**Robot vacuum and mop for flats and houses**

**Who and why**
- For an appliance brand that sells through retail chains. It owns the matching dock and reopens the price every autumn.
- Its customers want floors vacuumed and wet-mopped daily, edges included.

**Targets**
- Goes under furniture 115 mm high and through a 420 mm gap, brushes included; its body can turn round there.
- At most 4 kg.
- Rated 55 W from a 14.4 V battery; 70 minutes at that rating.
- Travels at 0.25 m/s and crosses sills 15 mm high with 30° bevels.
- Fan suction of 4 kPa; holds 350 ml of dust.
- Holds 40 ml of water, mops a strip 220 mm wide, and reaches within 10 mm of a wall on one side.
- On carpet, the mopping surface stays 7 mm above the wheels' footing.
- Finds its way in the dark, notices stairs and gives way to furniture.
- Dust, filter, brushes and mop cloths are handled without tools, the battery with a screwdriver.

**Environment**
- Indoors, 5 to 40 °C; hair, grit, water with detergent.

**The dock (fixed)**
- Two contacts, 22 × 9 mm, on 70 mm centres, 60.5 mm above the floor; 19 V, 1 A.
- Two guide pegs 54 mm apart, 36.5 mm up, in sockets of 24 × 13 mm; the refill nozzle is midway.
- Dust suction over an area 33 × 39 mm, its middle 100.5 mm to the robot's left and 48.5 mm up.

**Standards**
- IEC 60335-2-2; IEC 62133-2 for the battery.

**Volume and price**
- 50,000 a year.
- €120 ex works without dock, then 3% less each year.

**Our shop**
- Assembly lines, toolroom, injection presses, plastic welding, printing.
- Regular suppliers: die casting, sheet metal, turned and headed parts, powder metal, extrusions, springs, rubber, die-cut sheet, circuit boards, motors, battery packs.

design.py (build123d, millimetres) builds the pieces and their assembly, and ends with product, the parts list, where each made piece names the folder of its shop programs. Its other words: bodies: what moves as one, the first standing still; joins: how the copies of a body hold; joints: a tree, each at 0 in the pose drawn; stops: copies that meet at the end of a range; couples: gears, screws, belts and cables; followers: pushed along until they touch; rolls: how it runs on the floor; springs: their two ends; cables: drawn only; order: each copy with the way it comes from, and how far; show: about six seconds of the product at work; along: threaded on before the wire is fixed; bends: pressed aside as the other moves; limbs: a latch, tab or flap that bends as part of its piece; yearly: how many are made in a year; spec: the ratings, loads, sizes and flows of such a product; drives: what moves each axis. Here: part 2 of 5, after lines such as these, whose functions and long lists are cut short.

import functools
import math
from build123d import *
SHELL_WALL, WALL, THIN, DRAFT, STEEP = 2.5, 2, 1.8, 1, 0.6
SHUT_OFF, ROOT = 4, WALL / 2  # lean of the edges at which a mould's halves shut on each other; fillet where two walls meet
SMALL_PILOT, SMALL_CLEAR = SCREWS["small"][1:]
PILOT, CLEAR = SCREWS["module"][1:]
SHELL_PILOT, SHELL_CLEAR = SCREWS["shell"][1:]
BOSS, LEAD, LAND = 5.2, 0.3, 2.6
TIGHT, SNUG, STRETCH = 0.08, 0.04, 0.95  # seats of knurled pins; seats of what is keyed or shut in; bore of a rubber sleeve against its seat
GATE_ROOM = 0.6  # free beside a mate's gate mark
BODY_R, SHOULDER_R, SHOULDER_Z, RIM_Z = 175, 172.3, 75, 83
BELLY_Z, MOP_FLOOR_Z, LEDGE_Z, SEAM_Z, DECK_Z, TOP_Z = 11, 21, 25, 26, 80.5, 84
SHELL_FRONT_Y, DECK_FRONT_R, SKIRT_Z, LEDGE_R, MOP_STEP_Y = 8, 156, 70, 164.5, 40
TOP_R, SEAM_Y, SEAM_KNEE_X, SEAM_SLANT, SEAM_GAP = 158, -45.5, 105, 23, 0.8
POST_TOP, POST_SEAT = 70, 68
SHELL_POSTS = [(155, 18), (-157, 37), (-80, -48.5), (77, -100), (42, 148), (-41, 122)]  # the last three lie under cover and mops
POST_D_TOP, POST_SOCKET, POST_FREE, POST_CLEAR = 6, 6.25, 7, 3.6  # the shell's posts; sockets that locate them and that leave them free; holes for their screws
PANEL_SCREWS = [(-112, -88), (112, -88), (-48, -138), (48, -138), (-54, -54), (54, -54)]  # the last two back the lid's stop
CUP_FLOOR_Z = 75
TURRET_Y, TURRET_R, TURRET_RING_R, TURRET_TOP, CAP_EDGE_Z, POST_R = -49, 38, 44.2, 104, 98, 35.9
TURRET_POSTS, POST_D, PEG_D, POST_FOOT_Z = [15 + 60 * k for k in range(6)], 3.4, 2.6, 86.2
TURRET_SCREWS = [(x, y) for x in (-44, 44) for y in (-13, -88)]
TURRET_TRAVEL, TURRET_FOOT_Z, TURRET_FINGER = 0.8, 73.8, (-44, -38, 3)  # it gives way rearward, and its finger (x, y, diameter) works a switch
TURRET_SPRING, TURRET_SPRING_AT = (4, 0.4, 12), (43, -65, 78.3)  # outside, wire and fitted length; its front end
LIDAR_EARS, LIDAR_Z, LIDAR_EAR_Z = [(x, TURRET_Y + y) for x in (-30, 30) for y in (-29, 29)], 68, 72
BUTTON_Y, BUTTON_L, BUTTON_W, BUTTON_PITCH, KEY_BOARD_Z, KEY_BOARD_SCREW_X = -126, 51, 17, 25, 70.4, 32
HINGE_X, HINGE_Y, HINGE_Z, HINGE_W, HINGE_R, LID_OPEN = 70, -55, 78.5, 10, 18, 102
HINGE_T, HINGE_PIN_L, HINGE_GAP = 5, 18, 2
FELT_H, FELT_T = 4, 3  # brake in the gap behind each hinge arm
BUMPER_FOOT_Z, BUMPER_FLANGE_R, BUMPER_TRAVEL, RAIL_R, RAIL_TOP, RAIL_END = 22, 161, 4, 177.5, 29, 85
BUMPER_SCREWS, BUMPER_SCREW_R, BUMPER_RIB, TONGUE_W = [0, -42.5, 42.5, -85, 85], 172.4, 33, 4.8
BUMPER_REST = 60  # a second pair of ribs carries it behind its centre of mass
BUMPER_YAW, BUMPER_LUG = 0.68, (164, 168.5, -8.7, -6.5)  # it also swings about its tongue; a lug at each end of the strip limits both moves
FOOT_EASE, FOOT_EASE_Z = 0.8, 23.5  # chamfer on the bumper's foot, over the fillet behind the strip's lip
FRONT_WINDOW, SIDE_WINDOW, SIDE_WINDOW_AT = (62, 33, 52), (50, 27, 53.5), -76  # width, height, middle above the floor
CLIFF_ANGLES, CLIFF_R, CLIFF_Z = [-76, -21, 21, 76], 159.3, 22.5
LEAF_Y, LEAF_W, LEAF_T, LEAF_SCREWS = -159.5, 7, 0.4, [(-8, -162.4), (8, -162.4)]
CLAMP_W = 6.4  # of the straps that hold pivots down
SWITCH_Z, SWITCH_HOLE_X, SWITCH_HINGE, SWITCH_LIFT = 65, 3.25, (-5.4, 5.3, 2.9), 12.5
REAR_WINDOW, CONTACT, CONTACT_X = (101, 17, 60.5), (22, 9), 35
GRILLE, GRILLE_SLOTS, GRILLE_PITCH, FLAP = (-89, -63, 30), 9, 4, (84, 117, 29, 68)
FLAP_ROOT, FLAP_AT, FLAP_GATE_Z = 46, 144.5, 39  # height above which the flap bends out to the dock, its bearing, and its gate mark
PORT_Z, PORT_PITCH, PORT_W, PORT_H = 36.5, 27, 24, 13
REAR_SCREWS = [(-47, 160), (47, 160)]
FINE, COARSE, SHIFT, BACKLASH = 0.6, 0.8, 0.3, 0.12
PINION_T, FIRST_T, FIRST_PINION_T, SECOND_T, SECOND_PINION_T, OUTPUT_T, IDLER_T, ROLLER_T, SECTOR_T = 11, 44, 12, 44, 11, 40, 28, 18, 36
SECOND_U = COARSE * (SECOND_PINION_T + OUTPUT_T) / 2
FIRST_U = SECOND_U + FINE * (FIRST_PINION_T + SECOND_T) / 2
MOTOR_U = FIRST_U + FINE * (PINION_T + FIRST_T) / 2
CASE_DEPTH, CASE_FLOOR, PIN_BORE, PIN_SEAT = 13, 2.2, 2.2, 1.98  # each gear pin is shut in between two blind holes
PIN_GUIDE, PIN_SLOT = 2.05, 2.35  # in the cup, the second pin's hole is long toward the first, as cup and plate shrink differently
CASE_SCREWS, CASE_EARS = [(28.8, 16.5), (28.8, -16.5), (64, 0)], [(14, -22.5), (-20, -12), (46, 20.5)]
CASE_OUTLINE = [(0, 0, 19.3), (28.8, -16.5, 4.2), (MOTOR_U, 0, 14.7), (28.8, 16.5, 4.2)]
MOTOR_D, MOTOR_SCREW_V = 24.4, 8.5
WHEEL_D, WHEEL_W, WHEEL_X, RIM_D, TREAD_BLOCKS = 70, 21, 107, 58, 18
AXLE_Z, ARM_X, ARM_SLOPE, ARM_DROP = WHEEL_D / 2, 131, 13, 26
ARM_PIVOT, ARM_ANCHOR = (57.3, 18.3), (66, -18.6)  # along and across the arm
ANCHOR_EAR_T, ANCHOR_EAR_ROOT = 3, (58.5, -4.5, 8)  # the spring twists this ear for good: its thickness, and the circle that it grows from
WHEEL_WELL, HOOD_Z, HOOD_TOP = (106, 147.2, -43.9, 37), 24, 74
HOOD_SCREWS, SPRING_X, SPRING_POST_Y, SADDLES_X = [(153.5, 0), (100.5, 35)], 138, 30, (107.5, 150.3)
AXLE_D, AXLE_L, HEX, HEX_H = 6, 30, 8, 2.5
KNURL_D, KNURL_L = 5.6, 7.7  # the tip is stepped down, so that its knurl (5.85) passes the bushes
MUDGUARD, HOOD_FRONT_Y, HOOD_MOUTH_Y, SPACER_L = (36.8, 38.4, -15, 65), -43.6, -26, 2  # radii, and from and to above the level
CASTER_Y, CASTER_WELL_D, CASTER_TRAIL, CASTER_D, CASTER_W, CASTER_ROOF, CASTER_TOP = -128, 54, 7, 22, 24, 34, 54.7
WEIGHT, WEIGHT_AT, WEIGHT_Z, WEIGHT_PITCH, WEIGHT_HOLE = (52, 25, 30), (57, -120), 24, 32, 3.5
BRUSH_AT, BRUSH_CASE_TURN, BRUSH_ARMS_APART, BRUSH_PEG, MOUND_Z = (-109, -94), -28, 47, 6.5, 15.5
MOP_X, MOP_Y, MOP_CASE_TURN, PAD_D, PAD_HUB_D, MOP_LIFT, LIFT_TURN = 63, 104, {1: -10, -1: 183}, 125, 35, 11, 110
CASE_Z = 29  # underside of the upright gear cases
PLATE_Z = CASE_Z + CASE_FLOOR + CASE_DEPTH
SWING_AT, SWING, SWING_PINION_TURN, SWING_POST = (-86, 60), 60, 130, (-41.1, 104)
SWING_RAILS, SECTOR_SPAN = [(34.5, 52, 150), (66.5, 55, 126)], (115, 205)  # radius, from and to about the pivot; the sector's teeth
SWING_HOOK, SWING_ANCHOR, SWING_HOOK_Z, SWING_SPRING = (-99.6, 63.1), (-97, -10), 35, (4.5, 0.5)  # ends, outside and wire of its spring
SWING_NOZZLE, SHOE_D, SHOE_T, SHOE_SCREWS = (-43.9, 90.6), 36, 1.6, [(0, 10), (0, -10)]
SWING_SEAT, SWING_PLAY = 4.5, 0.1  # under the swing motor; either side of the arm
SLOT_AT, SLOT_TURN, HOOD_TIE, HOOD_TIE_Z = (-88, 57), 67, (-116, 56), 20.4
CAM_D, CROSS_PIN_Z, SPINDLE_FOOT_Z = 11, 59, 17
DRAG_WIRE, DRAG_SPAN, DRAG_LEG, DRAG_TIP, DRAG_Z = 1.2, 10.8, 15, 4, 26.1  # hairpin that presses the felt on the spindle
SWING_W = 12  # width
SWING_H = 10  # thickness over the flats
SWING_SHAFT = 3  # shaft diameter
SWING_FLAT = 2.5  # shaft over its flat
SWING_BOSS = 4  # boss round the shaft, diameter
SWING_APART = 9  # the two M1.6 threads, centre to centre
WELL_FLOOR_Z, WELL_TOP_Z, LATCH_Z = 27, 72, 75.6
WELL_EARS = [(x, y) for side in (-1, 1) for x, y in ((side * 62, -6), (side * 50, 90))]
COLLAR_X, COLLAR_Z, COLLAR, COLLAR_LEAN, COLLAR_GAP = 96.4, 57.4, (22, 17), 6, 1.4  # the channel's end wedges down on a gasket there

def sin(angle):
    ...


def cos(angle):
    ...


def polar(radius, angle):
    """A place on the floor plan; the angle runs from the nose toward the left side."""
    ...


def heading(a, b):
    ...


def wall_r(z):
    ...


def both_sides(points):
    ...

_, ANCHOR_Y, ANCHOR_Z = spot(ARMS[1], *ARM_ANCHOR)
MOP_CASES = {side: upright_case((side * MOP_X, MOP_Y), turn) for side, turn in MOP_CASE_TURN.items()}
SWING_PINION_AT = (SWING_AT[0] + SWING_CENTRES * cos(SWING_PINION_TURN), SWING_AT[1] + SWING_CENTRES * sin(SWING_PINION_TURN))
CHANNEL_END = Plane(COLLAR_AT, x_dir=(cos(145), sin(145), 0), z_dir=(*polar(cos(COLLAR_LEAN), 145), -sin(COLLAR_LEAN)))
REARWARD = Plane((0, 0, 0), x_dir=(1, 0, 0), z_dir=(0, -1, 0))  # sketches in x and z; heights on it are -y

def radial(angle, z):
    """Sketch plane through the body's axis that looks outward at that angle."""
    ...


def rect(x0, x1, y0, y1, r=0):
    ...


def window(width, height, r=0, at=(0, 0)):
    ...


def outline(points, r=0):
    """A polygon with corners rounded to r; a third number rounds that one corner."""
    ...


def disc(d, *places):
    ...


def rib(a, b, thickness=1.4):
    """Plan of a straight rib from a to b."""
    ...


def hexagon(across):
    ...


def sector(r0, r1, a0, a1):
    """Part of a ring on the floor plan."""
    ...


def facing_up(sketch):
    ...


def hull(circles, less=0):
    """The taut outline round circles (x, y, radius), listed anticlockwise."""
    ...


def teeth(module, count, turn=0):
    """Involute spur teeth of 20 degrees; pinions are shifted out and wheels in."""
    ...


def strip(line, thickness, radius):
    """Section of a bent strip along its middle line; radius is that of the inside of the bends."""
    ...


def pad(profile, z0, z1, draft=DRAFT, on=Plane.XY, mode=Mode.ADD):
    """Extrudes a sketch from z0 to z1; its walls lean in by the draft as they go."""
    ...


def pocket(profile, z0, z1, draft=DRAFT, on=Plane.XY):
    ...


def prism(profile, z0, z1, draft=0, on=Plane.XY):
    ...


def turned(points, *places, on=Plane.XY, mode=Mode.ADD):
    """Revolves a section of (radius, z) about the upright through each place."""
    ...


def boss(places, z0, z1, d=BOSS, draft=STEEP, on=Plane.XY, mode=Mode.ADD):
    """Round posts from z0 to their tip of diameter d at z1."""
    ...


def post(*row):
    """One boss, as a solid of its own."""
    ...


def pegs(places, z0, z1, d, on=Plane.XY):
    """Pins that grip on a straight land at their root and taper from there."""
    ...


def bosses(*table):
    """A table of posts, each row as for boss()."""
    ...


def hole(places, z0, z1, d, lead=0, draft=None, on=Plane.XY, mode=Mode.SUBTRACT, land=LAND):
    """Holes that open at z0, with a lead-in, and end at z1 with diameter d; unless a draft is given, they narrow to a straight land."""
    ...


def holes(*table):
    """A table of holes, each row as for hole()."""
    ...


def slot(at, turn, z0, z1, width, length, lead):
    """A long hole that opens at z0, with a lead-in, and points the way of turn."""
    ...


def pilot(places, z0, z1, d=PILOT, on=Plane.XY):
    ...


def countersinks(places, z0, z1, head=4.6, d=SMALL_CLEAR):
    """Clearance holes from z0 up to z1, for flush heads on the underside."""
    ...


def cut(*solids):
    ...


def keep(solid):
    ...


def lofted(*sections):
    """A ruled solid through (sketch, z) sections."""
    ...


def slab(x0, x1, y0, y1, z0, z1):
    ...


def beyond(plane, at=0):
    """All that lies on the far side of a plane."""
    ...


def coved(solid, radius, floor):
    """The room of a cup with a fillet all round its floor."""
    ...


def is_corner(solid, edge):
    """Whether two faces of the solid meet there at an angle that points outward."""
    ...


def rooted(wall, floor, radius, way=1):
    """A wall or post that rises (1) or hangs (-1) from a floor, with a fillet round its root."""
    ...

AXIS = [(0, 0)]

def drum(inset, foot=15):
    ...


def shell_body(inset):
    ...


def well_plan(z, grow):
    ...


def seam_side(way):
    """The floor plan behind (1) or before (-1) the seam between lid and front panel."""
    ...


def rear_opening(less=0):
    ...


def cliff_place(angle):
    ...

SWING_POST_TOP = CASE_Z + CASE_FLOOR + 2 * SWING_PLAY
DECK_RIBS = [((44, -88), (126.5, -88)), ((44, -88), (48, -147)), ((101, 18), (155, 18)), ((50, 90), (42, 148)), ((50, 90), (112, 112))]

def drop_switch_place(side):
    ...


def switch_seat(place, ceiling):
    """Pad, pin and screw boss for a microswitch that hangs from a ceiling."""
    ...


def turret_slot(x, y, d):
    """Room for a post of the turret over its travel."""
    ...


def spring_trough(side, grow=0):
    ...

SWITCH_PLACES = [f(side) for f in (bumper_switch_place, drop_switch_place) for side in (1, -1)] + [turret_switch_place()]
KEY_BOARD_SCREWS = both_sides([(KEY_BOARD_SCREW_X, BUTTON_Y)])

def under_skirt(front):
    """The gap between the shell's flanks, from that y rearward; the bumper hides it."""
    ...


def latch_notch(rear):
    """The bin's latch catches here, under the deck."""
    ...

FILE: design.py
def make_top_shell():
    under, trough_floor = DECK_Z - SHELL_WALL, TURRET_SPRING_AT[2] - TURRET_SPRING[0] / 2
    room = shell_body(SHELL_WALL)
    corners = [edge for edge in room.edges() if edge.center().Z > SEAM_Z and edge.length > 40 and is_corner(room, edge)]  # behind the skirt, and at the flanks' front
    with BuildPart() as shell:
        add(shell_body(0))
        cut(room.fillet(SHELL_WALL / 2, corners), slab(-200, 200, -200, 200, 0, SEAM_Z))
        cut(under_skirt(-175))
        pocket(rear_opening(), -100, -190, 0, REARWARD)
        for side in (1, -1):  # the bumper's ribs reach the switches through the skirt
            pocket(window(30, 14), SKIRT_Z - 1, under - 0.5, 2, cliff_place(side * BUMPER_RIB))
        add(rooted(prism(outline(well_plan(WELL_TOP_Z, THIN + 0.2)), under, WELL_TOP_Z, DRAFT), under, ROOT, -1))
        add([prism(rib(*[(side * x, y) for x, y in ends]), under, under - 2.2) for side in (1, -1) for ends in DECK_RIBS])
        bosses(
            (SHELL_POSTS, DECK_Z - 0.5, POST_TOP, POST_D_TOP),
            (WELL_EARS, under, WELL_TOP_Z),
            (LIDAR_EARS, under, LIDAR_EAR_Z),
            (KEY_BOARD_SCREWS, under, KEY_BOARD_Z + 1.6),
            (PANEL_SCREWS, under, CUP_FLOOR_Z - WALL, 9),
        )
        for place in (*SWITCH_PLACES[:2], SWITCH_PLACES[4]):
            switch_seat(place, under)
        add([prism(turret_slot(*at, 9), under, TURRET_FOOT_Z + 0.15, STEEP) for at in TURRET_SCREWS])
        for side in (1, -1):
            pad(spring_trough(side, 1.4), under, trough_floor - 1.4)
            pad(window(HINGE_PIN_L + 4, 6, at=(side * HINGE_X, HINGE_Y)), under, HINGE_Z - 2.6)
            pad(rect(side * 112, side * 150, -1, 1), under, HOOD_TOP + 0.2)  # backs the wheel hood over the arm's stop
        pocket(outline(well_plan(WELL_TOP_Z, 0.2)), DECK_Z, WELL_TOP_Z)
        for side in (1, -1):
            pocket(rect(side * HINGE_X - HINGE_W / 2 - 0.4, side * HINGE_X + HINGE_W / 2 + 0.4, HINGE_Y - 4.5, HINGE_Y + HINGE_R + HINGE_GAP), DECK_Z, HINGE_Z - 3)
            pocket(hull([(HINGE_Y, HINGE_Z, 1.05), (HINGE_Y, HINGE_Z + 4, 1.2)]), side * HINGE_X - HINGE_PIN_L / 2 - 0.7, side * HINGE_X + HINGE_PIN_L / 2 + 0.7, 0, Plane.YZ)
        cut(latch_notch(2))
        cut(*[prism(turret_slot(*at, BOSS + 0.18), DECK_Z, TURRET_FOOT_Z, STEEP) for at in TURRET_SCREWS], *[prism(spring_trough(side), DECK_Z, trough_floor, STEEP) for side in (1, -1)])
        pocket(turret_slot(*TURRET_FINGER[:2], TURRET_FINGER[2] + 1.2), DECK_Z, under, 0)
        holes(
            ([(0, TURRET_Y)], DECK_Z, under, 69),
            (both_sides([(BUTTON_PITCH / 2, BUTTON_Y)]), DECK_Z, under, 9),
            ([(73.5, -11), (87, -11)], DECK_Z, under, 1.6),  # reset pin and Wi-Fi lamp
            (PANEL_SCREWS, DECK_Z, CUP_FLOOR_Z, BOSS + 0.3, 0, DRAFT),
            (PANEL_SCREWS, CUP_FLOOR_Z, CUP_FLOOR_Z - WALL, CLEAR),
            (SHELL_POSTS, POST_TOP, DECK_Z - 1.5, SHELL_PILOT, LEAD),
            (WELL_EARS, WELL_TOP_Z, DECK_Z - 1.5, PILOT, LEAD),
            (LIDAR_EARS, LIDAR_EAR_Z, DECK_Z - 1.5, PILOT, LEAD),
            (KEY_BOARD_SCREWS, KEY_BOARD_Z + 1.6, DECK_Z - 1.5, PILOT, LEAD),
        )
    return shell.part


def top_plate(way):
    with BuildPart() as plate:
        turned([(0, TOP_Z - WALL), (TOP_R, TOP_Z - WALL), (TOP_R - 0.1, TOP_Z, 1.2), (0, TOP_Z)])
        keep(prism(seam_side(way), 70, 90))
        hole([(0, TURRET_Y)], TOP_Z, TOP_Z - WALL, 2 * TURRET_RING_R + 1.8)
    return plate.part


def make_front_panel():
    under = TOP_Z - WALL
    with BuildPart() as panel:
        add(top_plate(-1))
        pocket(window(BUTTON_L + 0.6, BUTTON_W + 0.6, 7.3, (0, BUTTON_Y)), TOP_Z, under, 0)
        pad(sector(153, 154.2, -72, 72), under, DECK_Z, 0)  # stands on the deck
        for side in (1, -1):
            for x in (-HINGE_W / 2 - 2.3, HINGE_W / 2 + 2.3):  # holds the lid's pin down
                pad(window(2.4, 1.6, at=(side * HINGE_X + x, HINGE_Y)), under, HINGE_Z + 1.05, 0)
        boss(PANEL_SCREWS, under, CUP_FLOOR_Z)
        pilot(PANEL_SCREWS, CUP_FLOOR_Z, under)
    return panel.part


LID_PEGS = both_sides([(HINGE_X, HINGE_Y + HINGE_R + 5)])
LID_PIPS, LID_MARKS = both_sides([(62, -15), (142, -15)]), both_sides([(25, 130), (110, 85)])  # under the lid: pips that bear a push, and the lands of the ejectors


def make_lid():
    under = TOP_Z - WALL
    with BuildPart() as lid:
        add(top_plate(1))
        pad(sector(152.5, 154, 97, 263), under, DECK_Z, 0)  # stands on the deck
        boss(LID_PIPS, under, DECK_Z + 0.2, 1.6, 15)
        hole(LID_MARKS, under, under + 0.2, 13, draft=30)
        for x, y in LID_PEGS:  # locate the arms for welding
            for way in (-1, 1):
                pad(window(1.2, 8, at=(x + way * (HINGE_W / 2 + 0.65), y)), under, under - 1.2, 0)
    return lid.part


def make_hinge_arm():
    """Goose-neck about its pivot; x points to the rear and y up."""
    inner, seat = HINGE_R - HINGE_T, TOP_Z - WALL - HINGE_Z
    with BuildPart() as arm:
        with BuildSketch() as side:
            add(sector(inner, HINGE_R, -11, 110))
            add(outline([(1.5, 0), (-2.5, 0), (1.5 - HINGE_T, -HINGE_R + 0.6), (1.5, -HINGE_R + 0.6)]))
            add(rect(inner + 0.3, HINGE_R + 10, seat - 1.3, seat))
            Circle(2.8)
            add(rect(0, 30, seat, 20), mode=Mode.SUBTRACT)
        for way in (1, -1):
            pad(facing_up(side.sketch), 0, way * HINGE_W / 2, STEEP)
        hole(AXIS, HINGE_W / 2, -HINGE_W / 2, 2 - TIGHT)
    return arm.part


def make_hinge_felt():
    """Squeezed by a third, the two pads hold the lid from about 60 degrees up."""
    with BuildPart() as felt:
        pad(window(HINGE_W, FELT_H, 0.5), 0, FELT_T, 0)
    return felt.part


def turret_posts(radius):
    return [(x, TURRET_Y + y) for x, y in (polar(radius, a) for a in TURRET_POSTS)]


def make_turret_base():
    at, (x, y, z) = (0, TURRET_Y), TURRET_SPRING_AT
    with BuildPart() as base:
        pad(rect(-50, 50, -96, -3, 3), DECK_Z, DECK_Z + 1.3, 0)
        turned([(33.5, DECK_Z), (TURRET_RING_R, DECK_Z), (TURRET_RING_R - 0.1, TOP_Z, 0.8), (39, TOP_Z + 0.4), (33.6, TOP_Z + 0.4, 0.6)], at)
        turned([(0, TOP_Z), (3.2, TOP_Z), (3.2, TOP_Z + 0.4), (2.4, TOP_Z + 1), (2.1, POST_FOOT_Z), (0, POST_FOOT_Z)], *turret_posts(POST_R))  # flared feet of the posts
        hole([at], POST_FOOT_Z, TOP_Z - 0.3, 67.2, draft=3)
        hole([at], DECK_Z + 2, DECK_Z, 67.1)
        turned([(38.9, DECK_Z), (42.3, DECK_Z), (42.2, TOP_Z - 1.6), (39, TOP_Z - 1.6)], at, mode=Mode.SUBTRACT)
        boss(TURRET_SCREWS, DECK_Z, TURRET_FOOT_Z)  # slide in the deck's slots, over washers
        boss([TURRET_FINGER[:2]], DECK_Z, SWITCH_Z + 1, TURRET_FINGER[2])
        for side in (1, -1):  # the springs press on these
            pad(rect(side * x - 1.8, side * x + 1.8, y - 1.8, y), DECK_Z, z - 1.6, STEEP)
        pilot(TURRET_SCREWS, TURRET_FOOT_Z, DECK_Z - 0.1, SMALL_PILOT)
        hole(turret_posts(POST_R), DECK_Z, POST_FOOT_Z, PEG_D)
    return base.part


def make_turret_cap():
    at = (0, TURRET_Y)
    with BuildPart() as cap:
        turned([(0, TURRET_TOP), (TURRET_R - 0.15, TURRET_TOP, 1.5), (TURRET_R, CAP_EDGE_Z), (TURRET_R - 3.2, CAP_EDGE_Z), (TURRET_R - 3.4, TURRET_TOP - WALL, 0.8), (0, TURRET_TOP - WALL)], at)
        turned([(31.6, TURRET_TOP), (32.4, TURRET_TOP), (32, TURRET_TOP - 0.35)], at, mode=Mode.SUBTRACT)
        turned([(35.2, TURRET_TOP), (35.8, TURRET_TOP), (35.5, TURRET_TOP - 0.25)], at, mode=Mode.SUBTRACT)
        boss(turret_posts(POST_R), TURRET_TOP - 1, POST_FOOT_Z, POST_D)
        pegs(turret_posts(POST_R), POST_FOOT_Z, DECK_Z + 1.2, PEG_D + TIGHT)  # melt into the base as shear joints
    return cap.part


def coil(outside, wire, length):
    return ring(outside - 2 * wire, outside, length)


def make_turret_spring():
    return coil(*TURRET_SPRING)


def make_keypad():
    keys = both_sides([(BUTTON_PITCH / 2, BUTTON_Y)])
    with BuildPart() as keypad:
        pad(window(BUTTON_L + 7, BUTTON_W + 7, 9, (0, BUTTON_Y)), DECK_Z, TOP_Z - WALL, 0)
        pad(window(BUTTON_L, BUTTON_W, 7, (0, BUTTON_Y)), TOP_Z - WALL, TOP_Z + 0.2, 0)
        fillet(keypad.edges().group_by(Axis.Z)[-1], 0.5)
        pocket(window(BUTTON_L + 2, BUTTON_W + 2, 8, (0, BUTTON_Y)), DECK_Z, DECK_Z + 1, 0)  # the web that flexes
        pocket(window(0.6, 7, at=(0, BUTTON_Y)), TOP_Z + 0.2, TOP_Z - 0.1, 0)
        boss(keys, DECK_Z + 1, KEY_BOARD_Z + 1.6 + 5.25, 4, 2)  # plungers, 0.2 clear of the switches
    return keypad.part


def bumper_end():
    return prism(outline([(-200, 15), (-0.5, 15), (-6.3, 85), (-200, 85)]), -200, 200, on=Plane.YZ)


def front_window(less=0):
    return window(FRONT_WINDOW[0] - 2 * less, FRONT_WINDOW[1] - 2 * less, 7 - less)


def bumper_windows(reach=180):
    """The room of the front and of the side window."""
    side = window(SIDE_WINDOW[0] * sin(-SIDE_WINDOW_AT), SIDE_WINDOW[1], 5, (polar(BODY_R, SIDE_WINDOW_AT)[1], SIDE_WINDOW[2]))
    return prism(front_window(), 165, reach, on=radial(0, FRONT_WINDOW[2])), prism(side, -150, -reach, on=Plane.YZ)

def make_bumper():
    with BuildPart() as ribs:
        boss([polar(BUMPER_SCREW_R, a) for a in BUMPER_SCREWS], 80, BUMPER_FOOT_Z, 4.2)
        for side in (1, -1):
            across = radial(side * BUMPER_RIB, 0).location * Rot(-90, 0, 0)
            pad(rect(-1.3, 1.3, -175, -165), 82, LEDGE_Z + 0.05, STEEP, Plane(across))  # rests on the chassis
            pad(rect(-1.3, 1.3, -168, -BUMPER_FLANGE_R - 0.1), 82, SWITCH_Z - 1, STEEP, Plane(across))  # works the switch
            behind = radial(side * BUMPER_REST, 0).location * Rot(-90, 0, 0)
            pad(rect(-1, 1, -175, -BUMPER_FLANGE_R - 0.1), 82, LEDGE_Z + 0.05, STEEP, Plane(behind))  # keeps the ends from sagging
        keep(drum(1))
        cut(bumper_windows()[0])
    with BuildPart() as bumper:
        add(drum(0))
        cut(drum(2.2), slab(-200, 200, -200, 200, 0, BUMPER_FOOT_Z))
        hole(AXIS, 90, 70, 2 * BUMPER_FLANGE_R, draft=0)
        cut(*bumper_windows())
        add(ribs.part)
        roots = [edge for edge in bumper.edges(Select.NEW) if edge.length > 40]
        for at, radius in ((BUMPER_RIB, ROOT), (BUMPER_REST, ROOT / 2)):
            fillet([edge for edge in roots if abs(abs(heading(AXIS[0], tuple(edge.center())) + 90) - at) < 2], radius)
        turned([(wall_r(BUMPER_FOOT_Z) - FOOT_EASE, BUMPER_FOOT_Z), (180, BUMPER_FOOT_Z), (180, FOOT_EASE_Z), (wall_r(FOOT_EASE_Z), FOOT_EASE_Z)], mode=Mode.SUBTRACT)
        keep(bumper_end())
        pilot([polar(BUMPER_SCREW_R, a) for a in BUMPER_SCREWS], BUMPER_FOOT_Z, BUMPER_FOOT_Z + 8.5, SMALL_PILOT)
    return bumper.part


def make_bumper_strip():
    sole = BUMPER_FOOT_Z - 2.5
    with BuildPart() as rail:
        turned([(wall_r(22) + 0.05, BUMPER_FOOT_Z, FOOT_EASE), (174, BUMPER_FOOT_Z), (174, BUMPER_FOOT_Z - 1), (176, BUMPER_FOOT_Z - 1), (RAIL_R, BUMPER_FOOT_Z), (RAIL_R - 0.3, RAIL_TOP - 0.6, 1), (wall_r(22) + 0.15, RAIL_TOP)])
        turned([(174, sole), (RAIL_R - 0.1, sole, 1.5), (RAIL_R, BUMPER_FOOT_Z), (174, BUMPER_FOOT_Z)])
        keep(prism(sector(150, 190, -RAIL_END, RAIL_END), 15, 35))
        turned([(163.6, sole, 0.6), (wall_r(22) - 0.1, sole), (wall_r(22), BUMPER_FOOT_Z), (163.5, BUMPER_FOOT_Z)])
        keep(bumper_end())
        pocket(window(4, 2 * GATE_ROOM + 0.2, at=(0, -wall_r(BUMPER_FOOT_Z))), RAIL_TOP + 1, BUMPER_FOOT_Z + FOOT_EASE + 0.05, STEEP)  # room for the bumper's gate mark
        for angle in CLIFF_ANGLES:
            pocket(window(36, 20, 3), 15, 25, 0, cliff_place(angle))
        hole([BRUSH_AT], 15, 25, 47)
        for side in (1, -1):  # the tongue, and the lugs
            pad(rect(side * (TONGUE_W / 2 - 1.3), side * TONGUE_W / 2, -169.8, -163.7), BUMPER_FOOT_Z, LEDGE_Z - 0.3, 0)
            pad(rect(side * BUMPER_LUG[0], side * BUMPER_LUG[1], *BUMPER_LUG[2:]), BUMPER_FOOT_Z, LEDGE_Z, 0)
        countersinks([polar(BUMPER_SCREW_R, a) for a in BUMPER_SCREWS], sole, BUMPER_FOOT_Z)
    return rail.part


def make_front_lens():
    """A tub that lines the bumper's front window; its floor passes infrared."""
    on = radial(0, FRONT_WINDOW[2])
    with BuildPart() as lens:
        pad(front_window(-0.02), 176, 161.5, STEEP, on)
        cut(on.location * coved(prism(front_window(1.1), 176, 163, 2), 0.7, 163))
        keep(drum(0.2))
    return lens.part


LEAF_LINE, LEAF_BEND = [(-45, -166.6), (-12, LEAF_Y), (12, LEAF_Y), (45, -166.6)], 2


def make_bumper_spring():
    with BuildPart() as leaf:
        pad(strip(LEAF_LINE, LEAF_T, LEAF_BEND), LEDGE_Z, LEDGE_Z + LEAF_W, 0)
    return leaf.part


def flap_plan(grow):
    x0, x1, z0, z1 = FLAP
    return rect(x0 - grow, x1 + grow, z0 - grow, z1 + grow, 4 + grow)


def rear_window_plan(grow):
    return window(REAR_WINDOW[0] + 2 * grow, REAR_WINDOW[1] + 2 * grow, 4 + grow, (0, REAR_WINDOW[2]))


def through_rear(profile):
    return prism(profile, -100, -190, on=REARWARD)


def port_plan(k, grow):
    return window(PORT_W + 2 * grow, PORT_H + 2 * grow, 3 + grow, (k * PORT_PITCH, PORT_Z))


def collar_plan(grow):
    return window(COLLAR[0] + 2 * grow, COLLAR[1] + 2 * grow, 3.5 + grow, (COLLAR_X, COLLAR_Z))


def make_rear_panel():
    with BuildPart() as inside:
        for plan in (flap_plan(1.2), rear_window_plan(1.5)):
            add(through_rear(plan) - drum(3))
        pad(window(2 * PORT_PITCH + PORT_W + 4, PORT_H + 4, 5, (0, PORT_Z)), -176, -160, 3, REARWARD)
        add(prism(collar_plan(2.2), -158, -110, STEEP, REARWARD) & beyond(CHANNEL_END))  # collar for the emptying channel
        for x, y in REAR_SCREWS:
            pad(rect(x - 3.5, x + 3.5, 29.9, 32.2), -172, -y + 3.5, STEEP, REARWARD)
        keep(drum(1))
    with BuildPart() as panel:
        add((drum(0) - drum(WALL)) & through_rear(rear_opening(0.2)))
        cut(slab(-200, 200, 0, 200, 0, SEAM_Z))
        add(inside.part)
        fillet([edge for edge in panel.edges(Select.NEW) if abs(edge.center().X) < 42 and edge.center().Z < PORT_Z + PORT_H], 0.8)  # round the sockets' housing
        flap_bed = facing_up(flap_plan(0.2) + window(2 * GATE_ROOM, 4, at=(FLAP[0], FLAP_GATE_Z)))
        cut(through_rear(flap_bed) - drum(1.5), through_rear(rear_window_plan(0.1)) - drum(1.5))
        pocket(collar_plan(0), -110, -158, STEEP, REARWARD)
        pocket(rear_window_plan(-2), -150, -190, 0, REARWARD)
        x0, x1, z0 = GRILLE
        for k in range(GRILLE_SLOTS):
            ease = 2 if k in (0, GRILLE_SLOTS - 1) else 0
            pocket(rect(x0 + ease, x1 - ease, z0 + k * GRILLE_PITCH, z0 + k * GRILLE_PITCH + 2.3, 1), -130, -190, 0, REARWARD)
        for k in (-1, 0, 1):  # sockets for the dock's guide pegs and its refill nozzle
            cut(REARWARD.location * coved(prism(port_plan(k, 0.2), -176, -161.8, 3), 0.8, -161.8))
        mouths = panel.faces().filter_by(GeomType.CONE).sort_by(SortBy.AREA)[-1].inner_wires().filter_by(lambda wire: wire.bounding_box().max.Z < PORT_Z + PORT_H)
        chamfer([edge for wire in mouths if abs(wire.center().X) < 2 * PORT_PITCH for edge in wire.edges()], 0.8)
        boss([(0, PORT_Z)], -161.8, -167, 6.5, 8, REARWARD)  # the dock's refill nozzle seals on this cone
        hole([(0, PORT_Z)], -160, -164.2, 3.1, LEAD, on=REARWARD)
        hole([(0, PORT_Z)], -167, -164.2, 2.2, on=REARWARD)
        hole(REAR_SCREWS, 33, 29, CLEAR, draft=0)
    return panel.part


def make_rear_window():
    with BuildPart() as pane:
        add((drum(0) - drum(1.5)) & through_rear(rear_window_plan(0)))
        for side in (1, -1):
            for way in (1, -1):  # slots for the contacts' legs
                pocket(window(CONTACT[0] + 0.4, 1, at=(side * (CONTACT_X - 0.2), REAR_WINDOW[2] + way * (CONTACT[1] / 2 - 0.48))), -150, -190, 0, REARWARD)
    return pane.part


def make_emptying_flap():
    with BuildPart() as flap:
        add((drum(0.1) - drum(1.5)) & through_rear(flap_plan(0)))
    return flap.part


CONTACT_T, CONTACT_BEND, CONTACT_LEG = 0.3, 0.6, (CONTACT[1] - 0.3) / 2
CONTACT_LINE = [(-CONTACT_LEG + 0.2, -6), (-CONTACT_LEG - 0.35, -3.4), (-CONTACT_LEG, -1.7), (-CONTACT_LEG, 0), (CONTACT_LEG, 0), (CONTACT_LEG, -1.7), (CONTACT_LEG + 0.35, -3.4), (CONTACT_LEG - 0.2, -6)]


def make_charging_contact():
    with BuildPart() as contact:
        pad(strip(CONTACT_LINE, CONTACT_T, CONTACT_BEND), -CONTACT[0] / 2, CONTACT[0] / 2, 0)
    return contact.part


def make_counterweight():
    with BuildPart() as weight:
        Box(*WEIGHT, align=(Align.CENTER, Align.CENTER, Align.MIN))
        hole(both_sides([(WEIGHT_PITCH / 2, 0)]), 0, WEIGHT[2], WEIGHT_HOLE, draft=0)
    return weight.part


def make_pivot_clamp():
    with BuildPart() as clamp:
        pad(rect(-3.5, 10, -CLAMP_W / 2, CLAMP_W / 2, 1), 0, WALL, 0)
        hole(AXIS, 0, WALL, CLEAR)
    return clamp.part


# Gears and gear cases. A case's z runs from its motor plate into the case, its x from the output to the motor.


def make_motor_pinion():
    with BuildPart() as pinion:
        pad(teeth(FINE, PINION_T), 0.2, 3.8, 0)
        hole(AXIS, 0.2, 3.8, 2 - SNUG, lead=0.2)
    return pinion.part


CLUSTER_GATE_R = 4.2  # on the wheel's flat face, outside the boss that it runs on


def cluster(wheel, pinion_module, pinion, top):
    with BuildPart() as gear:
        pad(teeth(FINE, wheel), 0, 3, 0)
        turned([(5.6, 3), (6, 1.8), (10, 1.8), (10.4, 3)], mode=Mode.SUBTRACT)
        pad(teeth(pinion_module, pinion, 180 + 180 / pinion), 3, top, 0)
        hole(AXIS, 0, top, PIN_BORE, lead=0.2)
    return gear.part


def make_first_gear():
    return cluster(FIRST_T, FINE, FIRST_PINION_T, 6.7)


def make_second_gear():
    return cluster(SECOND_T, COARSE, SECOND_PINION_T, 8.4)


def output_wheel():
    with BuildPart() as gear:
        pad(teeth(COARSE, OUTPUT_T), 7.5, 12.5, 0)
        turned([(7.5, 12.5), (7.8, 10), (12.4, 10), (12.7, 12.5)], mode=Mode.SUBTRACT)
    return gear.part


def make_wheel_gear():
    with BuildPart() as gear:
        add(output_wheel())
        boss(AXIS, 7.5, 0.2, 9.6)
        hole(AXIS, 0.2, 10, AXLE_D + 0.05, lead=0.3)
        pocket(hexagon(HEX + 0.05), 12.5, 12.5 - HEX_H, 0)
    return gear.part


GEAR_Z, CAM_TOP_D, COLLAR_D = (PLATE_Z - 12.5, PLATE_Z - 7.5), CAM_D - 0.25, CAM_D + 1.8  # the collar bears on the motor plate
JOURNAL_END_Z = 28.1  # the gate mark there clears the felt ring
LIFT_PITCH = MOP_LIFT * 360 / LIFT_TURN
RAMP_CLEAR = 1.08 / math.cos(math.atan(LIFT_PITCH / (math.pi * (AXLE_D + 0.2))))


def pin_sweep(less=0):
    """Plan of what one end of the cross pin passes over, from the x axis turning anticlockwise."""
    wide = 1.1 - less
    with BuildSketch() as sketch:
        add(outline([(2, -wide), (9, -wide), (9, 9), (9 * cos(LIFT_TURN) - wide * sin(LIFT_TURN), 9 * sin(LIFT_TURN) + wide * cos(LIFT_TURN)), (2 * cos(LIFT_TURN) - wide * sin(LIFT_TURN), 2 * sin(LIFT_TURN) + wide * cos(LIFT_TURN))]))
    return sketch.sketch


def over_helix(z):
    """What lies above a helicoid that rises anticlockwise from height z on the x axis."""
    back = 30
    fan = sector(1, 12, 90 - back - 170, 90 - back).faces()[0]
    return Pos(0, 0, z - back * LIFT_PITCH / 360) * Solid.extrude_linear_with_rotation(fan, (0, 0, 0), (0, 0, 200 * LIFT_PITCH / 360), 200)


def upright(shape):
    """From a gear case's frame to heights above the floor."""
    return Pos(0, 0, PLATE_Z) * Rot(180, 0, 0) * shape


def mop_gear():
    """Output gear with the lower half of the lift cam: driven backward, its ramps raise the spindle."""
    low, top = CROSS_PIN_Z - MOP_LIFT, CROSS_PIN_Z + 1.5
    with BuildPart() as gear:
        add(upright(output_wheel()))
        boss(AXIS, GEAR_Z[0] + 3, JOURNAL_END_Z, CAM_D)
        boss(AXIS, GEAR_Z[1], top, CAM_TOP_D)
        boss(AXIS, GEAR_Z[1], PLATE_Z - 0.2, COLLAR_D)
        hole(AXIS, top, JOURNAL_END_Z, AXLE_D + 0.15, LEAD, land=1.5)
        way = prism(pin_sweep(), low - 1, top + 1) & over_helix(low - RAMP_CLEAR)
        cut(way, Rot(0, 0, 180) * way)
    return gear.part


def lift_cap():
    """Upper half of the lift cam: it presses the mop down and traps the cross pin."""
    low, top = CROSS_PIN_Z - MOP_LIFT, CROSS_PIN_Z + 1.5
    with BuildPart() as cap:
        turned([(0, PLATE_Z + WALL + 0.3), (7.1, PLATE_Z + WALL + 0.3), (6.9, top + 1.6), (0, top + 1.6)])
        hole(AXIS, PLATE_Z + WALL + 0.3, top, CAM_TOP_D - 0.07, LEAD, STEEP)
        ramp = prism(pin_sweep(0.1), low + 1.2, top + 0.5) & over_helix(low + RAMP_CLEAR) & prism(disc(CAM_D + 1), 40, 70)
        add([ramp, Rot(0, 0, 180) * ramp])
        hole(AXIS, top + 1.6, low, AXLE_D + 0.3)
    return cap.part


def make_left_mop_gear():
    return mop_gear()


def make_right_mop_gear():
    return mirrored(mop_gear())


def make_left_lift_cap():
    return lift_cap()


def make_right_lift_cap():
    return mirrored(lift_cap())


BRUSH_GATE, GATE_SINK = (0, 2.15), 0.4


def make_brush_gear():
    """Output gear, journal and square peg in one."""
    with BuildPart() as gear:
        add(Rot(0, 0, BRUSH_CASE_TURN) * upright(output_wheel()))
        boss(AXIS, GEAR_Z[0] + 3, 25, CAM_D - 0.05)
        boss(AXIS, GEAR_Z[1], PLATE_Z + WALL, CAM_D)
        boss(AXIS, GEAR_Z[1], PLATE_Z - 0.2, COLLAR_D)
        boss(AXIS, 25, 17.5, 9.4)
        pad(window(BRUSH_PEG, BRUSH_PEG, 0.8), 17.5, 9.5, STEEP)
        for way in (1, -1):  # the clip's back flexes here
            pocket(outline([(way * 2, 9.4), (way * 3.4, 9.4), (way * 3.4, 10.8)]), -4, 4, 0, Plane.XZ)
        turned([(0, PLATE_Z + WALL), (3.6, PLATE_Z + WALL), (3.3, 26.5), (2.4, 25.5), (2.2, 18.5), (0, 18.5)], mode=Mode.SUBTRACT)
        pilot(AXIS, 9.5, 17.3, SMALL_PILOT)
        hole([BRUSH_GATE], 9.5, 9.5 + GATE_SINK, 1.2, draft=20)  # sinks the gate mark under the clip
    return gear.part


CLIP_T, CLIP_LEG, CLIP_KNEE = 0.25, BRUSH_PEG / 2 + 0.7, 0.55  # the legs stand off the peg, with room to spring in
BRUSH_SOCKET = 2 * CLIP_LEG + 0.5
CLIP_LINE = [(-CLIP_LEG, 6.6), (-CLIP_LEG - CLIP_KNEE, 4.8), (-CLIP_LEG, 3), (-CLIP_LEG, 0), (CLIP_LEG, 0), (CLIP_LEG, 3), (CLIP_LEG + CLIP_KNEE, 4.8), (CLIP_LEG, 6.6)]
CLIP_W, CLIP_BEND = 5, 1.2


def make_brush_clip():
    with BuildPart() as clip:
        pad(strip(CLIP_LINE, CLIP_T, CLIP_BEND), -CLIP_W / 2, CLIP_W / 2, 0)
        hole(AXIS, -1, 1, SMALL_CLEAR, on=Plane.XZ)
    return clip.part


def motor_screws(u, turn=0):
    return [(u - way * MOTOR_SCREW_V * sin(turn), way * MOTOR_SCREW_V * cos(turn)) for way in (1, -1)]


def motor_seat(u, turn=0):
    hole([(u, 0)], -WALL, 0, 6.5)
    hole(motor_screws(u, turn), -WALL, 0, 3.2)


def motor_plate(circles):
    """The flat half of a gear case, which carries the motor."""
    with BuildPart() as plate:
        pad(hull(circles), 0, -WALL, 0)
        boss([(FIRST_U, 0)], 0, 0.3, 5, 0)
        boss([(SECOND_U, 0)], 0, 3.8, 4.8)
        boss(CASE_SCREWS, 0, 5, 4.2)
        hole([(FIRST_U, 0)], 0.3, -1.2, PIN_SEAT, lead=0.2)
        hole([(SECOND_U, 0)], 3.8, -0.3, PIN_SEAT, lead=0.2)
        pilot(CASE_SCREWS, 5, -0.9, SMALL_PILOT)
        motor_seat(MOTOR_U)
    return plate.part


def gear_cup(outside, circles):
    """The deep half of a gear case, which holds the grease."""
    top = CASE_DEPTH + CASE_FLOOR
    with BuildPart() as cup:
        add(outside)
        cut(coved(prism(hull(circles, THIN), 0, CASE_DEPTH, DRAFT), ROOT, CASE_DEPTH))
        add([rooted(prism(disc(8, at), CASE_DEPTH + 0.5, 5, DRAFT), CASE_DEPTH, 0.8, -1) & prism(hull(circles, 0.9), 0, top, DRAFT) for at in CASE_SCREWS])
        add(rooted(post([(FIRST_U, 0)], CASE_DEPTH + 0.5, 7.4, 4.8), CASE_DEPTH, 0.8, -1))
        boss([(SECOND_U, 0)], CASE_DEPTH, 12.6, 5, 0)
        hole([(FIRST_U, 0)], 7.4, 13, PIN_GUIDE, lead=0.5)
        slot((SECOND_U, 0), 0, 12.6, 14.1, PIN_GUIDE, PIN_SLOT, 0.2)
        hole(CASE_SCREWS, top, 6.5, 4.5, draft=1)
        hole(CASE_SCREWS, 6.5, 5, SMALL_CLEAR)
    return cup.part


def make_motor_plate():
    with BuildPart() as plate:
        add(motor_plate(CASE_OUTLINE))
        hole(AXIS, 0, -WALL, CAM_D + 0.2, lead=0.3)
    return plate.part


def upright_cup(felt_floor):
    top = CASE_DEPTH + CASE_FLOOR
    with BuildPart() as cup:
        add(gear_cup(prism(hull(CASE_OUTLINE), CASE_DEPTH, 0, STEEP) + prism(hull(CASE_OUTLINE), CASE_DEPTH, top), CASE_OUTLINE))
        boss(AXIS, top, PLATE_Z - 23.2, 14.8)
        boss(AXIS, CASE_DEPTH, 12.7, 14.5, 0)
        hole(AXIS, 12.7, PLATE_Z - 24.6, CAM_D + 0.15, LEAD)
        hole(AXIS, PLATE_Z - 24.6, PLATE_Z - 23.2, felt_floor)
        for way in (1, -1):  # the drag spring reaches the felt here
            pocket(rect(-8, 8, way * (DRAG_SPAN / 2 - DRAG_WIRE / 2 - 0.2), way * 9), PLATE_Z - 23.2, PLATE_Z - DRAG_Z - DRAG_WIRE / 2 - 0.2, STEEP)
    return cup.part


def make_gear_case():
    top = CASE_DEPTH + CASE_FLOOR
    with BuildPart() as case:
        add(upright_cup(9.8))
        for u, v in CASE_EARS:
            inner = (max(u, 0) + (u < 0) * u * 0.75, v * 0.75)
            add(prism(hull([(u, v, 3.4), (*inner, 4)]), top, CASE_DEPTH))
        hole(CASE_EARS, top, CASE_DEPTH, CLEAR)
    return case.part


SWING_LOCAL, SWING_MOTOR_LOCAL, HOOK_LOCAL, NOZZLE_LOCAL = (tuple(MOP_CASES[-1].to_local_coords(Vector(*p, 0)))[:2] for p in (SWING_AT, SWING_PINION_AT, SWING_HOOK, SWING_NOZZLE))
SHOE_Z, NIPPLE_BORE, NOZZLE_TOP = MOP_FLOOR_Z - SWING_PLAY - SHOE_T, 1.5, 38  # nipples take hose of 2 bore
SWING_SCREWS = [(SWING_MOTOR_LOCAL[0] + way * SWING_APART / 2, SWING_MOTOR_LOCAL[1]) for way in (1, -1)]
SWING_SCREW_Z = CASE_DEPTH + CASE_FLOOR - SWING_SEAT + 2.6


def make_swing_case():
    """The right mop's gear case, on an arm to its pivot, with a seat for the swing motor and the nozzle that wets its pad."""
    top = CASE_DEPTH + CASE_FLOOR
    with BuildPart() as case:
        add(upright_cup(9.8))
        for plan in ([(*SWING_LOCAL, 6.6), (*HOOK_LOCAL, 3.6), (45, -12, 2), (8, -14, 2)], [(*NOZZLE_LOCAL, 3), (0.6 * NOZZLE_LOCAL[0], 0.6 * NOZZLE_LOCAL[1], 5)]):
            add(prism(hull(plan), top, top - CASE_FLOOR) - prism(hull(CASE_OUTLINE, 1), 0, 20))
        boss([HOOK_LOCAL], CASE_DEPTH, PLATE_Z - SWING_HOOK_Z, 5)
        boss([NOZZLE_LOCAL], CASE_DEPTH, PLATE_Z - NOZZLE_TOP, 3.1)
        boss([NOZZLE_LOCAL], top, PLATE_Z - MOP_FLOOR_Z - 1, 3.5)
        boss(SHOE_SCREWS, top, PLATE_Z - SHOE_Z - SHOE_T, 4.4)
        pilot(SHOE_SCREWS, PLATE_Z - SHOE_Z - SHOE_T, top, SMALL_PILOT)
        pilot([HOOK_LOCAL], PLATE_Z - SWING_HOOK_Z, top)
        hole([NOZZLE_LOCAL], PLATE_Z - MOP_FLOOR_Z - 1, PLATE_Z - NOZZLE_TOP, NIPPLE_BORE)
        pad(window(15, 13, 1.5, SWING_MOTOR_LOCAL), top - 1, top - SWING_SEAT - 2.5, STEEP)
        pocket(window(SWING_W + 0.3, SWING_H + 0.3, at=SWING_MOTOR_LOCAL), top - SWING_SEAT - 2.6, top - SWING_SEAT, 0)
        hole([SWING_MOTOR_LOCAL], top, top - SWING_SEAT, SWING_BOSS + 0.2)
        hole(SWING_SCREWS, top, SWING_SCREW_Z, 3.5)
        hole(SWING_SCREWS, SWING_SCREW_Z, top - SWING_SEAT, 1.8)
        hole([SWING_LOCAL], top, top - CASE_FLOOR, 8.7, lead=0.3)
    return case.part


def make_swing_shoe():
    """Slides under the chassis on both edges of the slot, and takes the floor's push on the right mop right at its spindle."""
    with BuildPart() as shoe:
        turned([(7, SHOE_Z), (SHOE_D / 2, SHOE_Z), (SHOE_D / 2, SHOE_Z + SHOE_T, 0.5), (7, SHOE_Z + SHOE_T)])
        countersinks(SHOE_SCREWS, SHOE_Z, SHOE_Z + SHOE_T)
    return shoe.part


def make_swing_sector():
    """Sector gear and pivot of the right mop's arm. The arm's spring keeps it on its stop; when the mop is knocked in, it turns along."""
    foot = MOP_FLOOR_Z + WALL
    with BuildPart() as gear:
        with BuildSketch() as plan:
            add(teeth(COARSE, SECTOR_T, SWING_PINION_TURN))
            add(sector(0.5, 20, *[turn + 90 for turn in SECTOR_SPAN]), mode=Mode.INTERSECT)
            Circle(6)
        pad(facing_up(plan.sketch), foot + 2, CASE_Z - SWING_PLAY, 0)
        boss(AXIS, foot + 2, foot, 10)
        boss(AXIS, CASE_Z - SWING_PLAY, SWING_POST_TOP - SWING_PLAY, 8.5, 0)
        hole(AXIS, foot, SWING_POST_TOP - SWING_PLAY, 5.85, 0.3, STEEP)
    return gear.part


SWING_SPRING_FROM, SWING_SPRING_TO = [Vector(*a, SWING_HOOK_Z + SPACER_L / 2) + (Vector(*b) - Vector(*a)).normalized() * 2.65 for a, b in ((SWING_HOOK, SWING_ANCHOR), (SWING_ANCHOR, SWING_HOOK))]
SWING_SPRING_L = round((SWING_SPRING_TO - SWING_SPRING_FROM).length, 1)


def make_swing_spring():
    return coil(*SWING_SPRING, SWING_SPRING_L)


def make_drag_spring():
    """A hairpin round the felt ring: it keeps up the drag by which the cam lifts the mop, as the felt wears."""
    half = DRAG_SPAN / 2
    with BuildPart() as hairpin:
        with BuildLine() as way:
            Line((-DRAG_TIP, -half), (DRAG_LEG, -half))
            ThreePointArc((DRAG_LEG, -half), (DRAG_LEG + half, 0), (DRAG_LEG, half))
            Line((DRAG_LEG, half), (-DRAG_TIP, half))
        with BuildSketch(Plane.YZ.offset(-DRAG_TIP)):
            with Locations((-half, 0)):
                Circle(DRAG_WIRE / 2)
        sweep(path=way.line)
    return hairpin.part


def d_shaft(d, flat):
    return disc(d) & rect(-d, flat - d / 2, -d, d)


def make_swing_pinion():
    with BuildPart() as pinion:
        pad(teeth(COARSE, SECOND_PINION_T), 0, 3.8, 0)
        pocket(d_shaft(SWING_SHAFT + SNUG, SWING_FLAT + SNUG), 0, 3.8, 0)
    return pinion.part


# Wheel modules

ARM_OUTLINE = [(0, 0, 19.3), (28.8, -16.5, 4.2), (MOTOR_U, 0, 14.7), (*ARM_PIVOT, 4.6)]


def wheel_plate():
    shroud, reach = RIM_D / 2 - 2.6, WHEEL_X + 12 - ARM_X
    (inner, outer), span = MUDGUARD[:2], [ARM_SLOPE - turn for turn in MUDGUARD[:1:-1]]
    with BuildPart() as plate:
        add(motor_plate(ARM_OUTLINE))
        add(prism(disc(2 * shroud), 0, -WALL) - prism(hull(ARM_OUTLINE, 1), 1, -3))
        turned([(shroud - 2.4, -WALL), (shroud - 2.4, -1), (shroud - 1, -1), (shroud - 1, -WALL), (shroud, -WALL), (shroud - 0.1, -6), (shroud - 1.3, -6), (shroud - 1.4, -WALL, 0.7)])  # enters the wheel, against hair
        add(prism(hull([(*ARM_ANCHOR, 3.6), ANCHOR_EAR_ROOT]), 0, -ANCHOR_EAR_T) - prism(disc(MOTOR_D + 1, (MOTOR_U, 0)), 0, -ANCHOR_EAR_T))
        add(prism(Rot(0, 0, 90) * sector(shroud - 1, outer, *span), 0, -WALL) - prism(hull(ARM_OUTLINE, 1), 1, -3))
        mudguard = prism(Rot(0, 0, 90) * sector(inner - 0.2, outer, *span), -WALL, WHEEL_X - ARM_X, STEEP)  # between the tyre and the robot's inside
        add(rooted(mudguard, -WALL, 0.8, -1) & prism(Rot(0, 0, 90) * sector(shroud, outer, *span), 0, -30))
        add(rooted(post([ARM_ANCHOR], 0, 5.5, 5), 0, 0.8))
        add(rooted(post(AXIS, -WALL, reach, 13.6), -WALL, 0.8, -1))
        boss([ARM_PIVOT], -WALL, SADDLES_X[0] + 3.6 - ARM_X, 6)
        for mouth in (0, reach):  # a bush from each side
            hole(AXIS, mouth, reach / 2, 10 - TIGHT, LEAD, land=1.5)
        hole([ARM_PIVOT], 0, SADDLES_X[0] + 3.6 - ARM_X, 3.1, lead=0.3)
        pilot([ARM_ANCHOR], 5.5, -0.8)
    return plate.part


def wheel_case():
    top = CASE_DEPTH + CASE_FLOOR
    with BuildPart() as case:
        outside = prism(hull(ARM_OUTLINE), 0, top, DRAFT)
        add(gear_cup(outside.fillet(3.2, outside.edges().group_by(Axis.Z)[-1]), ARM_OUTLINE))
        add(prism(disc(6.4, ARM_PIVOT), top - 2, 0, STEEP))
        boss([ARM_PIVOT], top - 4, top + 0.4, 5.6)
        hole([ARM_PIVOT], 0, top + 0.4, 3 - TIGHT, lead=0.3)
    return case.part


def mirrored(part, plane=Plane.XZ):
    with BuildPart() as other:
        mirror(part, plane)
    return other.part


def make_left_wheel_plate():
    return wheel_plate()


def make_right_wheel_plate():
    return mirrored(wheel_plate())


def make_left_wheel_case():
    return wheel_case()


def make_right_wheel_case():
    return mirrored(wheel_case())


def rim_r(z):
    return RIM_D / 2 - (WHEEL_W - z) * math.tan(math.radians(STEEP))


def make_wheel():
    with BuildPart() as wheel:
        turned([(0, 0), (rim_r(0), 0, 0.6), (rim_r(WHEEL_W), WHEEL_W), (rim_r(WHEEL_W) - THIN, WHEEL_W), (rim_r(WALL) - THIN, WALL, 0.8), (0, WALL)])
        boss(AXIS, WALL, 11.7, 11)
        for k in range(6):
            pad(Rot(0, 0, 60 * k) * rect(5, rim_r(0) - 1, -0.65, 0.65), WALL, 9, STEEP)
        hole(AXIS, 11.7, 3, KNURL_D - TIGHT, lead=0.3)
    return wheel.part


def make_tyre():
    """Two rows of ribbed blocks, one half a pitch after the other."""
    crown, groove, step = WHEEL_D / 2, WHEEL_D / 2 - 2.4, 360 / TREAD_BLOCKS
    block = [(groove - 0.5, -7.4), (crown, -6.4), (crown, -3.4), (crown - 0.6, -2.9), (crown - 0.6, -2), (crown, -1.5)]
    block += [(r, -a) for r, a in block[::-1]]
    with BuildPart() as tyre:
        turned([(STRETCH * rim_r(0), 0), (groove, 0), (groove, WHEEL_W), (STRETCH * rim_r(WHEEL_W), WHEEL_W)])
        for turn, z0, z1 in ((0, 0, WHEEL_W / 2), (step / 2, WHEEL_W / 2, WHEEL_W)):
            with BuildSketch() as row:
                with PolarLocations(0, TREAD_BLOCKS, turn):
                    add(outline([(r * cos(a), r * sin(a)) for r, a in block]))
            pad(row.sketch, z0, z1, 0)
        for turn, z0, z1 in ((0, 0, 2.5), (step / 2, WHEEL_W, WHEEL_W - 2.5)):
            hole([(32.4 * cos(a), 32.4 * sin(a)) for a in (turn + k * step for k in range(TREAD_BLOCKS))], z0, z1, 2)
    return tyre.part


AXLE_SHANK = [(0, -AXLE_L), (KNURL_D / 2 - 0.5, -AXLE_L), (KNURL_D / 2, -AXLE_L + 0.8), (KNURL_D / 2, KNURL_L - AXLE_L), (AXLE_D / 2 - 0.02, KNURL_L - AXLE_L + 0.2), (AXLE_D / 2 - 0.02, 0)]


def make_axle():
    """Hexagon head at z = 0 and up, knurled tip."""
    with BuildPart() as axle:
        turned([*AXLE_SHANK, (0, 0)])
        pad(hexagon(HEX), 0, HEX_H, 0)
    return axle.part


def hood_body(inset):
    x0, x1, _, y1 = WHEEL_WELL
    return prism(outline([(x0 - 2.1 + inset, -60), (x1 + 2.1 - inset, -60), (x1 + 2.1 - inset, y1 + 2.1 - inset, 3 - inset), (x0 - 2.1 + inset, y1 + 2.1 - inset, 3 - inset)]), HOOD_Z, HOOD_TOP - inset, STEEP)


def hood_reach():
    """The hood's roof runs on over the drop switch."""
    return prism(rect(90, 170, HOOD_FRONT_Y, 60), HOOD_Z, HOOD_TOP + 1, SHUT_OFF) - slab(146.5, 170, -60, -29.4, HOOD_TOP - 1.6, HOOD_TOP + 2)


def hood_mouth():
    """Its walls end behind the wheel motor; the inner one keeps a lip under the roof."""
    x0, x1 = WHEEL_WELL[:2]
    return [prism(rect(a, b, -70, HOOD_MOUTH_Y), HOOD_Z, top, SHUT_OFF) for a, b, top in ((x0 - 4.4, x1, 61), (ARM_X, x1 + 5.1, HOOD_TOP - 1.6))]

def wheel_hood():
    with BuildPart() as hood:
        add(hood_body(0))
        cut(coved(hood_body(1.6), 0.8, HOOD_TOP - 1.6), *hood_mouth())
        keep(hood_reach())
        switch_seat(drop_switch_place(1), HOOD_TOP - 1.6)
        for (x, y), wall in zip(HOOD_SCREWS, (WHEEL_WELL[1] + 1.2, WHEEL_WELL[0] - 1.2)):
            pad(rect(wall, x + math.copysign(3.3, x - wall), y - 3.3, y + 3.3), HOOD_Z, HOOD_Z + WALL, 0)
        pad(rect(ARM_X - 1.9, ARM_X + 0.3, -7, 7), HOOD_TOP - 1, AXLE_Z + RIM_D / 2 - 2.6, STEEP)  # the arm's upper stop
        boss([(SPRING_X, SPRING_POST_Y)], HOOD_TOP - 1, 65.5, 5)
        pilot([(SPRING_X, SPRING_POST_Y)], 65.5, HOOD_TOP - 1.1)
        hole(HOOD_SCREWS, HOOD_Z, HOOD_Z + WALL, CLEAR)
    return hood.part


def make_left_wheel_hood():
    return wheel_hood()


def make_right_wheel_hood():
    x, y = HOOD_TIE
    with BuildPart() as hood:
        mirror(wheel_hood(), Plane.YZ)
        pad(hull([(x, y, 2.6), (x, WHEEL_WELL[3] + 3.6, 2.6)]), HOOD_Z, HOOD_Z + WALL, 0)
        boss([HOOD_TIE], HOOD_Z + WALL, CASE_Z - 0.4, 4.4)
        boss([HOOD_TIE], HOOD_Z, MOP_FLOOR_Z + WALL, 5, 0)
        pilot([HOOD_TIE], MOP_FLOOR_Z + WALL, CASE_Z - 0.4, SMALL_PILOT)
    return hood.part


SPRING_D, SPRING_WIRE = 6, 0.8
SPRING_FROM, SPRING_TO = (SPRING_X - 1, ANCHOR_Y + 2.5, ANCHOR_Z), (SPRING_X - 1, SPRING_POST_Y - 2.5, ANCHOR_Z)
SPRING_L = round(SPRING_TO[1] - SPRING_FROM[1], 1)


def make_wheel_spring():
    return coil(SPRING_D, SPRING_WIRE, SPRING_L)


# Caster


def caster_dome(inset):
    return lofted((disc(35 - 2 * inset, (0, CASTER_TRAIL - 1)), 6 + inset), (disc(48 - 2 * inset), 16 + inset / 2), (disc(50 - 2 * inset), 24))


def make_caster_fork():
    pocket_plan = lambda grow: window(CASTER_W + 1 + 2 * grow, CASTER_D + 2 + 2 * grow, 4 + grow, (0, CASTER_TRAIL))
    shoulder = CASTER_TOP + 0.1 - AXLE_L + KNURL_L + 0.2
    with BuildPart() as fork:
        add(caster_dome(0))
        cut(caster_dome(2.2))
        add(prism(pocket_plan(THIN), 6.5, 25, DRAFT) & (caster_dome(1) + slab(-30, 30, -30, 30, 18, 30)))
        boss(AXIS, 24, CASTER_ROOF - 0.2, 11)
        pocket(pocket_plan(0), 5, 23, DRAFT)
        hole(AXIS, CASTER_ROOF - 0.2, shoulder, AXLE_D + 0.05, lead=0.3)
        hole(AXIS, shoulder, 24.3, KNURL_D - TIGHT, lead=0.2)
        hole([(CASTER_TRAIL, CASTER_D / 2)], -25, 25, 3 - TIGHT, draft=0, on=Plane.YZ)
    return fork.part


def make_caster_roller():
    """A barrel, cored from both ends."""
    half, crown, end = CASTER_W / 2, CASTER_D / 2, CASTER_D / 2 - 2.7
    with BuildPart() as roller:
        with BuildSketch(Plane.XZ):
            with BuildLine():
                ThreePointArc((end, -half), (crown, 0), (end, half))
                Polyline((end, half), (0, half), (0, -half), (end, -half))
            make_face()
        revolve(axis=Axis.Z)
        for way in (1, -1):
            turned([(3, way * half), (end - 0.9, way * half), (end - 1.05, way * 0.75), (3.2, way * 0.75)], mode=Mode.SUBTRACT)
        hole(AXIS, half, -half, 3.2)
    return roller.part


# Side brush and mop discs

BRUSH_ARM, BRUSH_ARM_Z, BRUSH_CATCH_Z, BRUSH_HUB_TOP = [(1, -9), (-15, -17.2), (-36, -17.5)], 5.5, 15.7, 17.3


def clip_window(way):
    """Three of its sides lean, where the steel that makes it shuts on the socket's pin."""
    blade = prism(rect(way * (BRUSH_SOCKET / 2 - 1), way * (BRUSH_SOCKET / 2 + 1), -4, 4), BRUSH_ARM_Z, BRUSH_CATCH_Z, STEEP)
    blade &= prism(window(20, CLIP_W + 1.3), BRUSH_ARM_Z, BRUSH_CATCH_Z, 3)
    return blade - prism(window(BRUSH_SOCKET - 0.1, 10), BRUSH_CATCH_Z, BRUSH_ARM_Z, 3)


def tuft_root():
    return prism(hull([(-28.5, -18.55, 1.1), (-37.5, -17.2, 1.1)]), BRUSH_ARM_Z + 3.4, BRUSH_ARM_Z + 1)


def make_side_brush():
    with BuildPart() as brush:
        with BuildSketch() as arm:
            with BuildLine(mode=Mode.PRIVATE) as way:
                ThreePointArc(*BRUSH_ARM)
            trace(way.edges(), line_width=5)
        turned([(0, BRUSH_ARM_Z), (12.5, BRUSH_ARM_Z), (12.2, BRUSH_HUB_TOP), (10.4, BRUSH_HUB_TOP), (10.2, BRUSH_ARM_Z + 1.6), (0, BRUSH_ARM_Z + 1.6)])
        for turn in (0, BRUSH_ARMS_APART):
            add(prism(Rot(0, 0, turn) * facing_up(arm.sketch), BRUSH_ARM_Z, BRUSH_ARM_Z + 3.4, 3) - prism(disc(22), 0, 20) - Rot(0, 0, turn) * tuft_root())
        pad(window(BRUSH_SOCKET + 4.9, BRUSH_PEG + 4, 1.5), BRUSH_ARM_Z + 1, BRUSH_HUB_TOP, STEEP)
        pocket(window(BRUSH_SOCKET, BRUSH_PEG + 0.15), BRUSH_HUB_TOP, BRUSH_ARM_Z + 1.6, STEEP)
        cut(clip_window(1), clip_window(-1))  # the clip's knees snap into these
    return brush.part
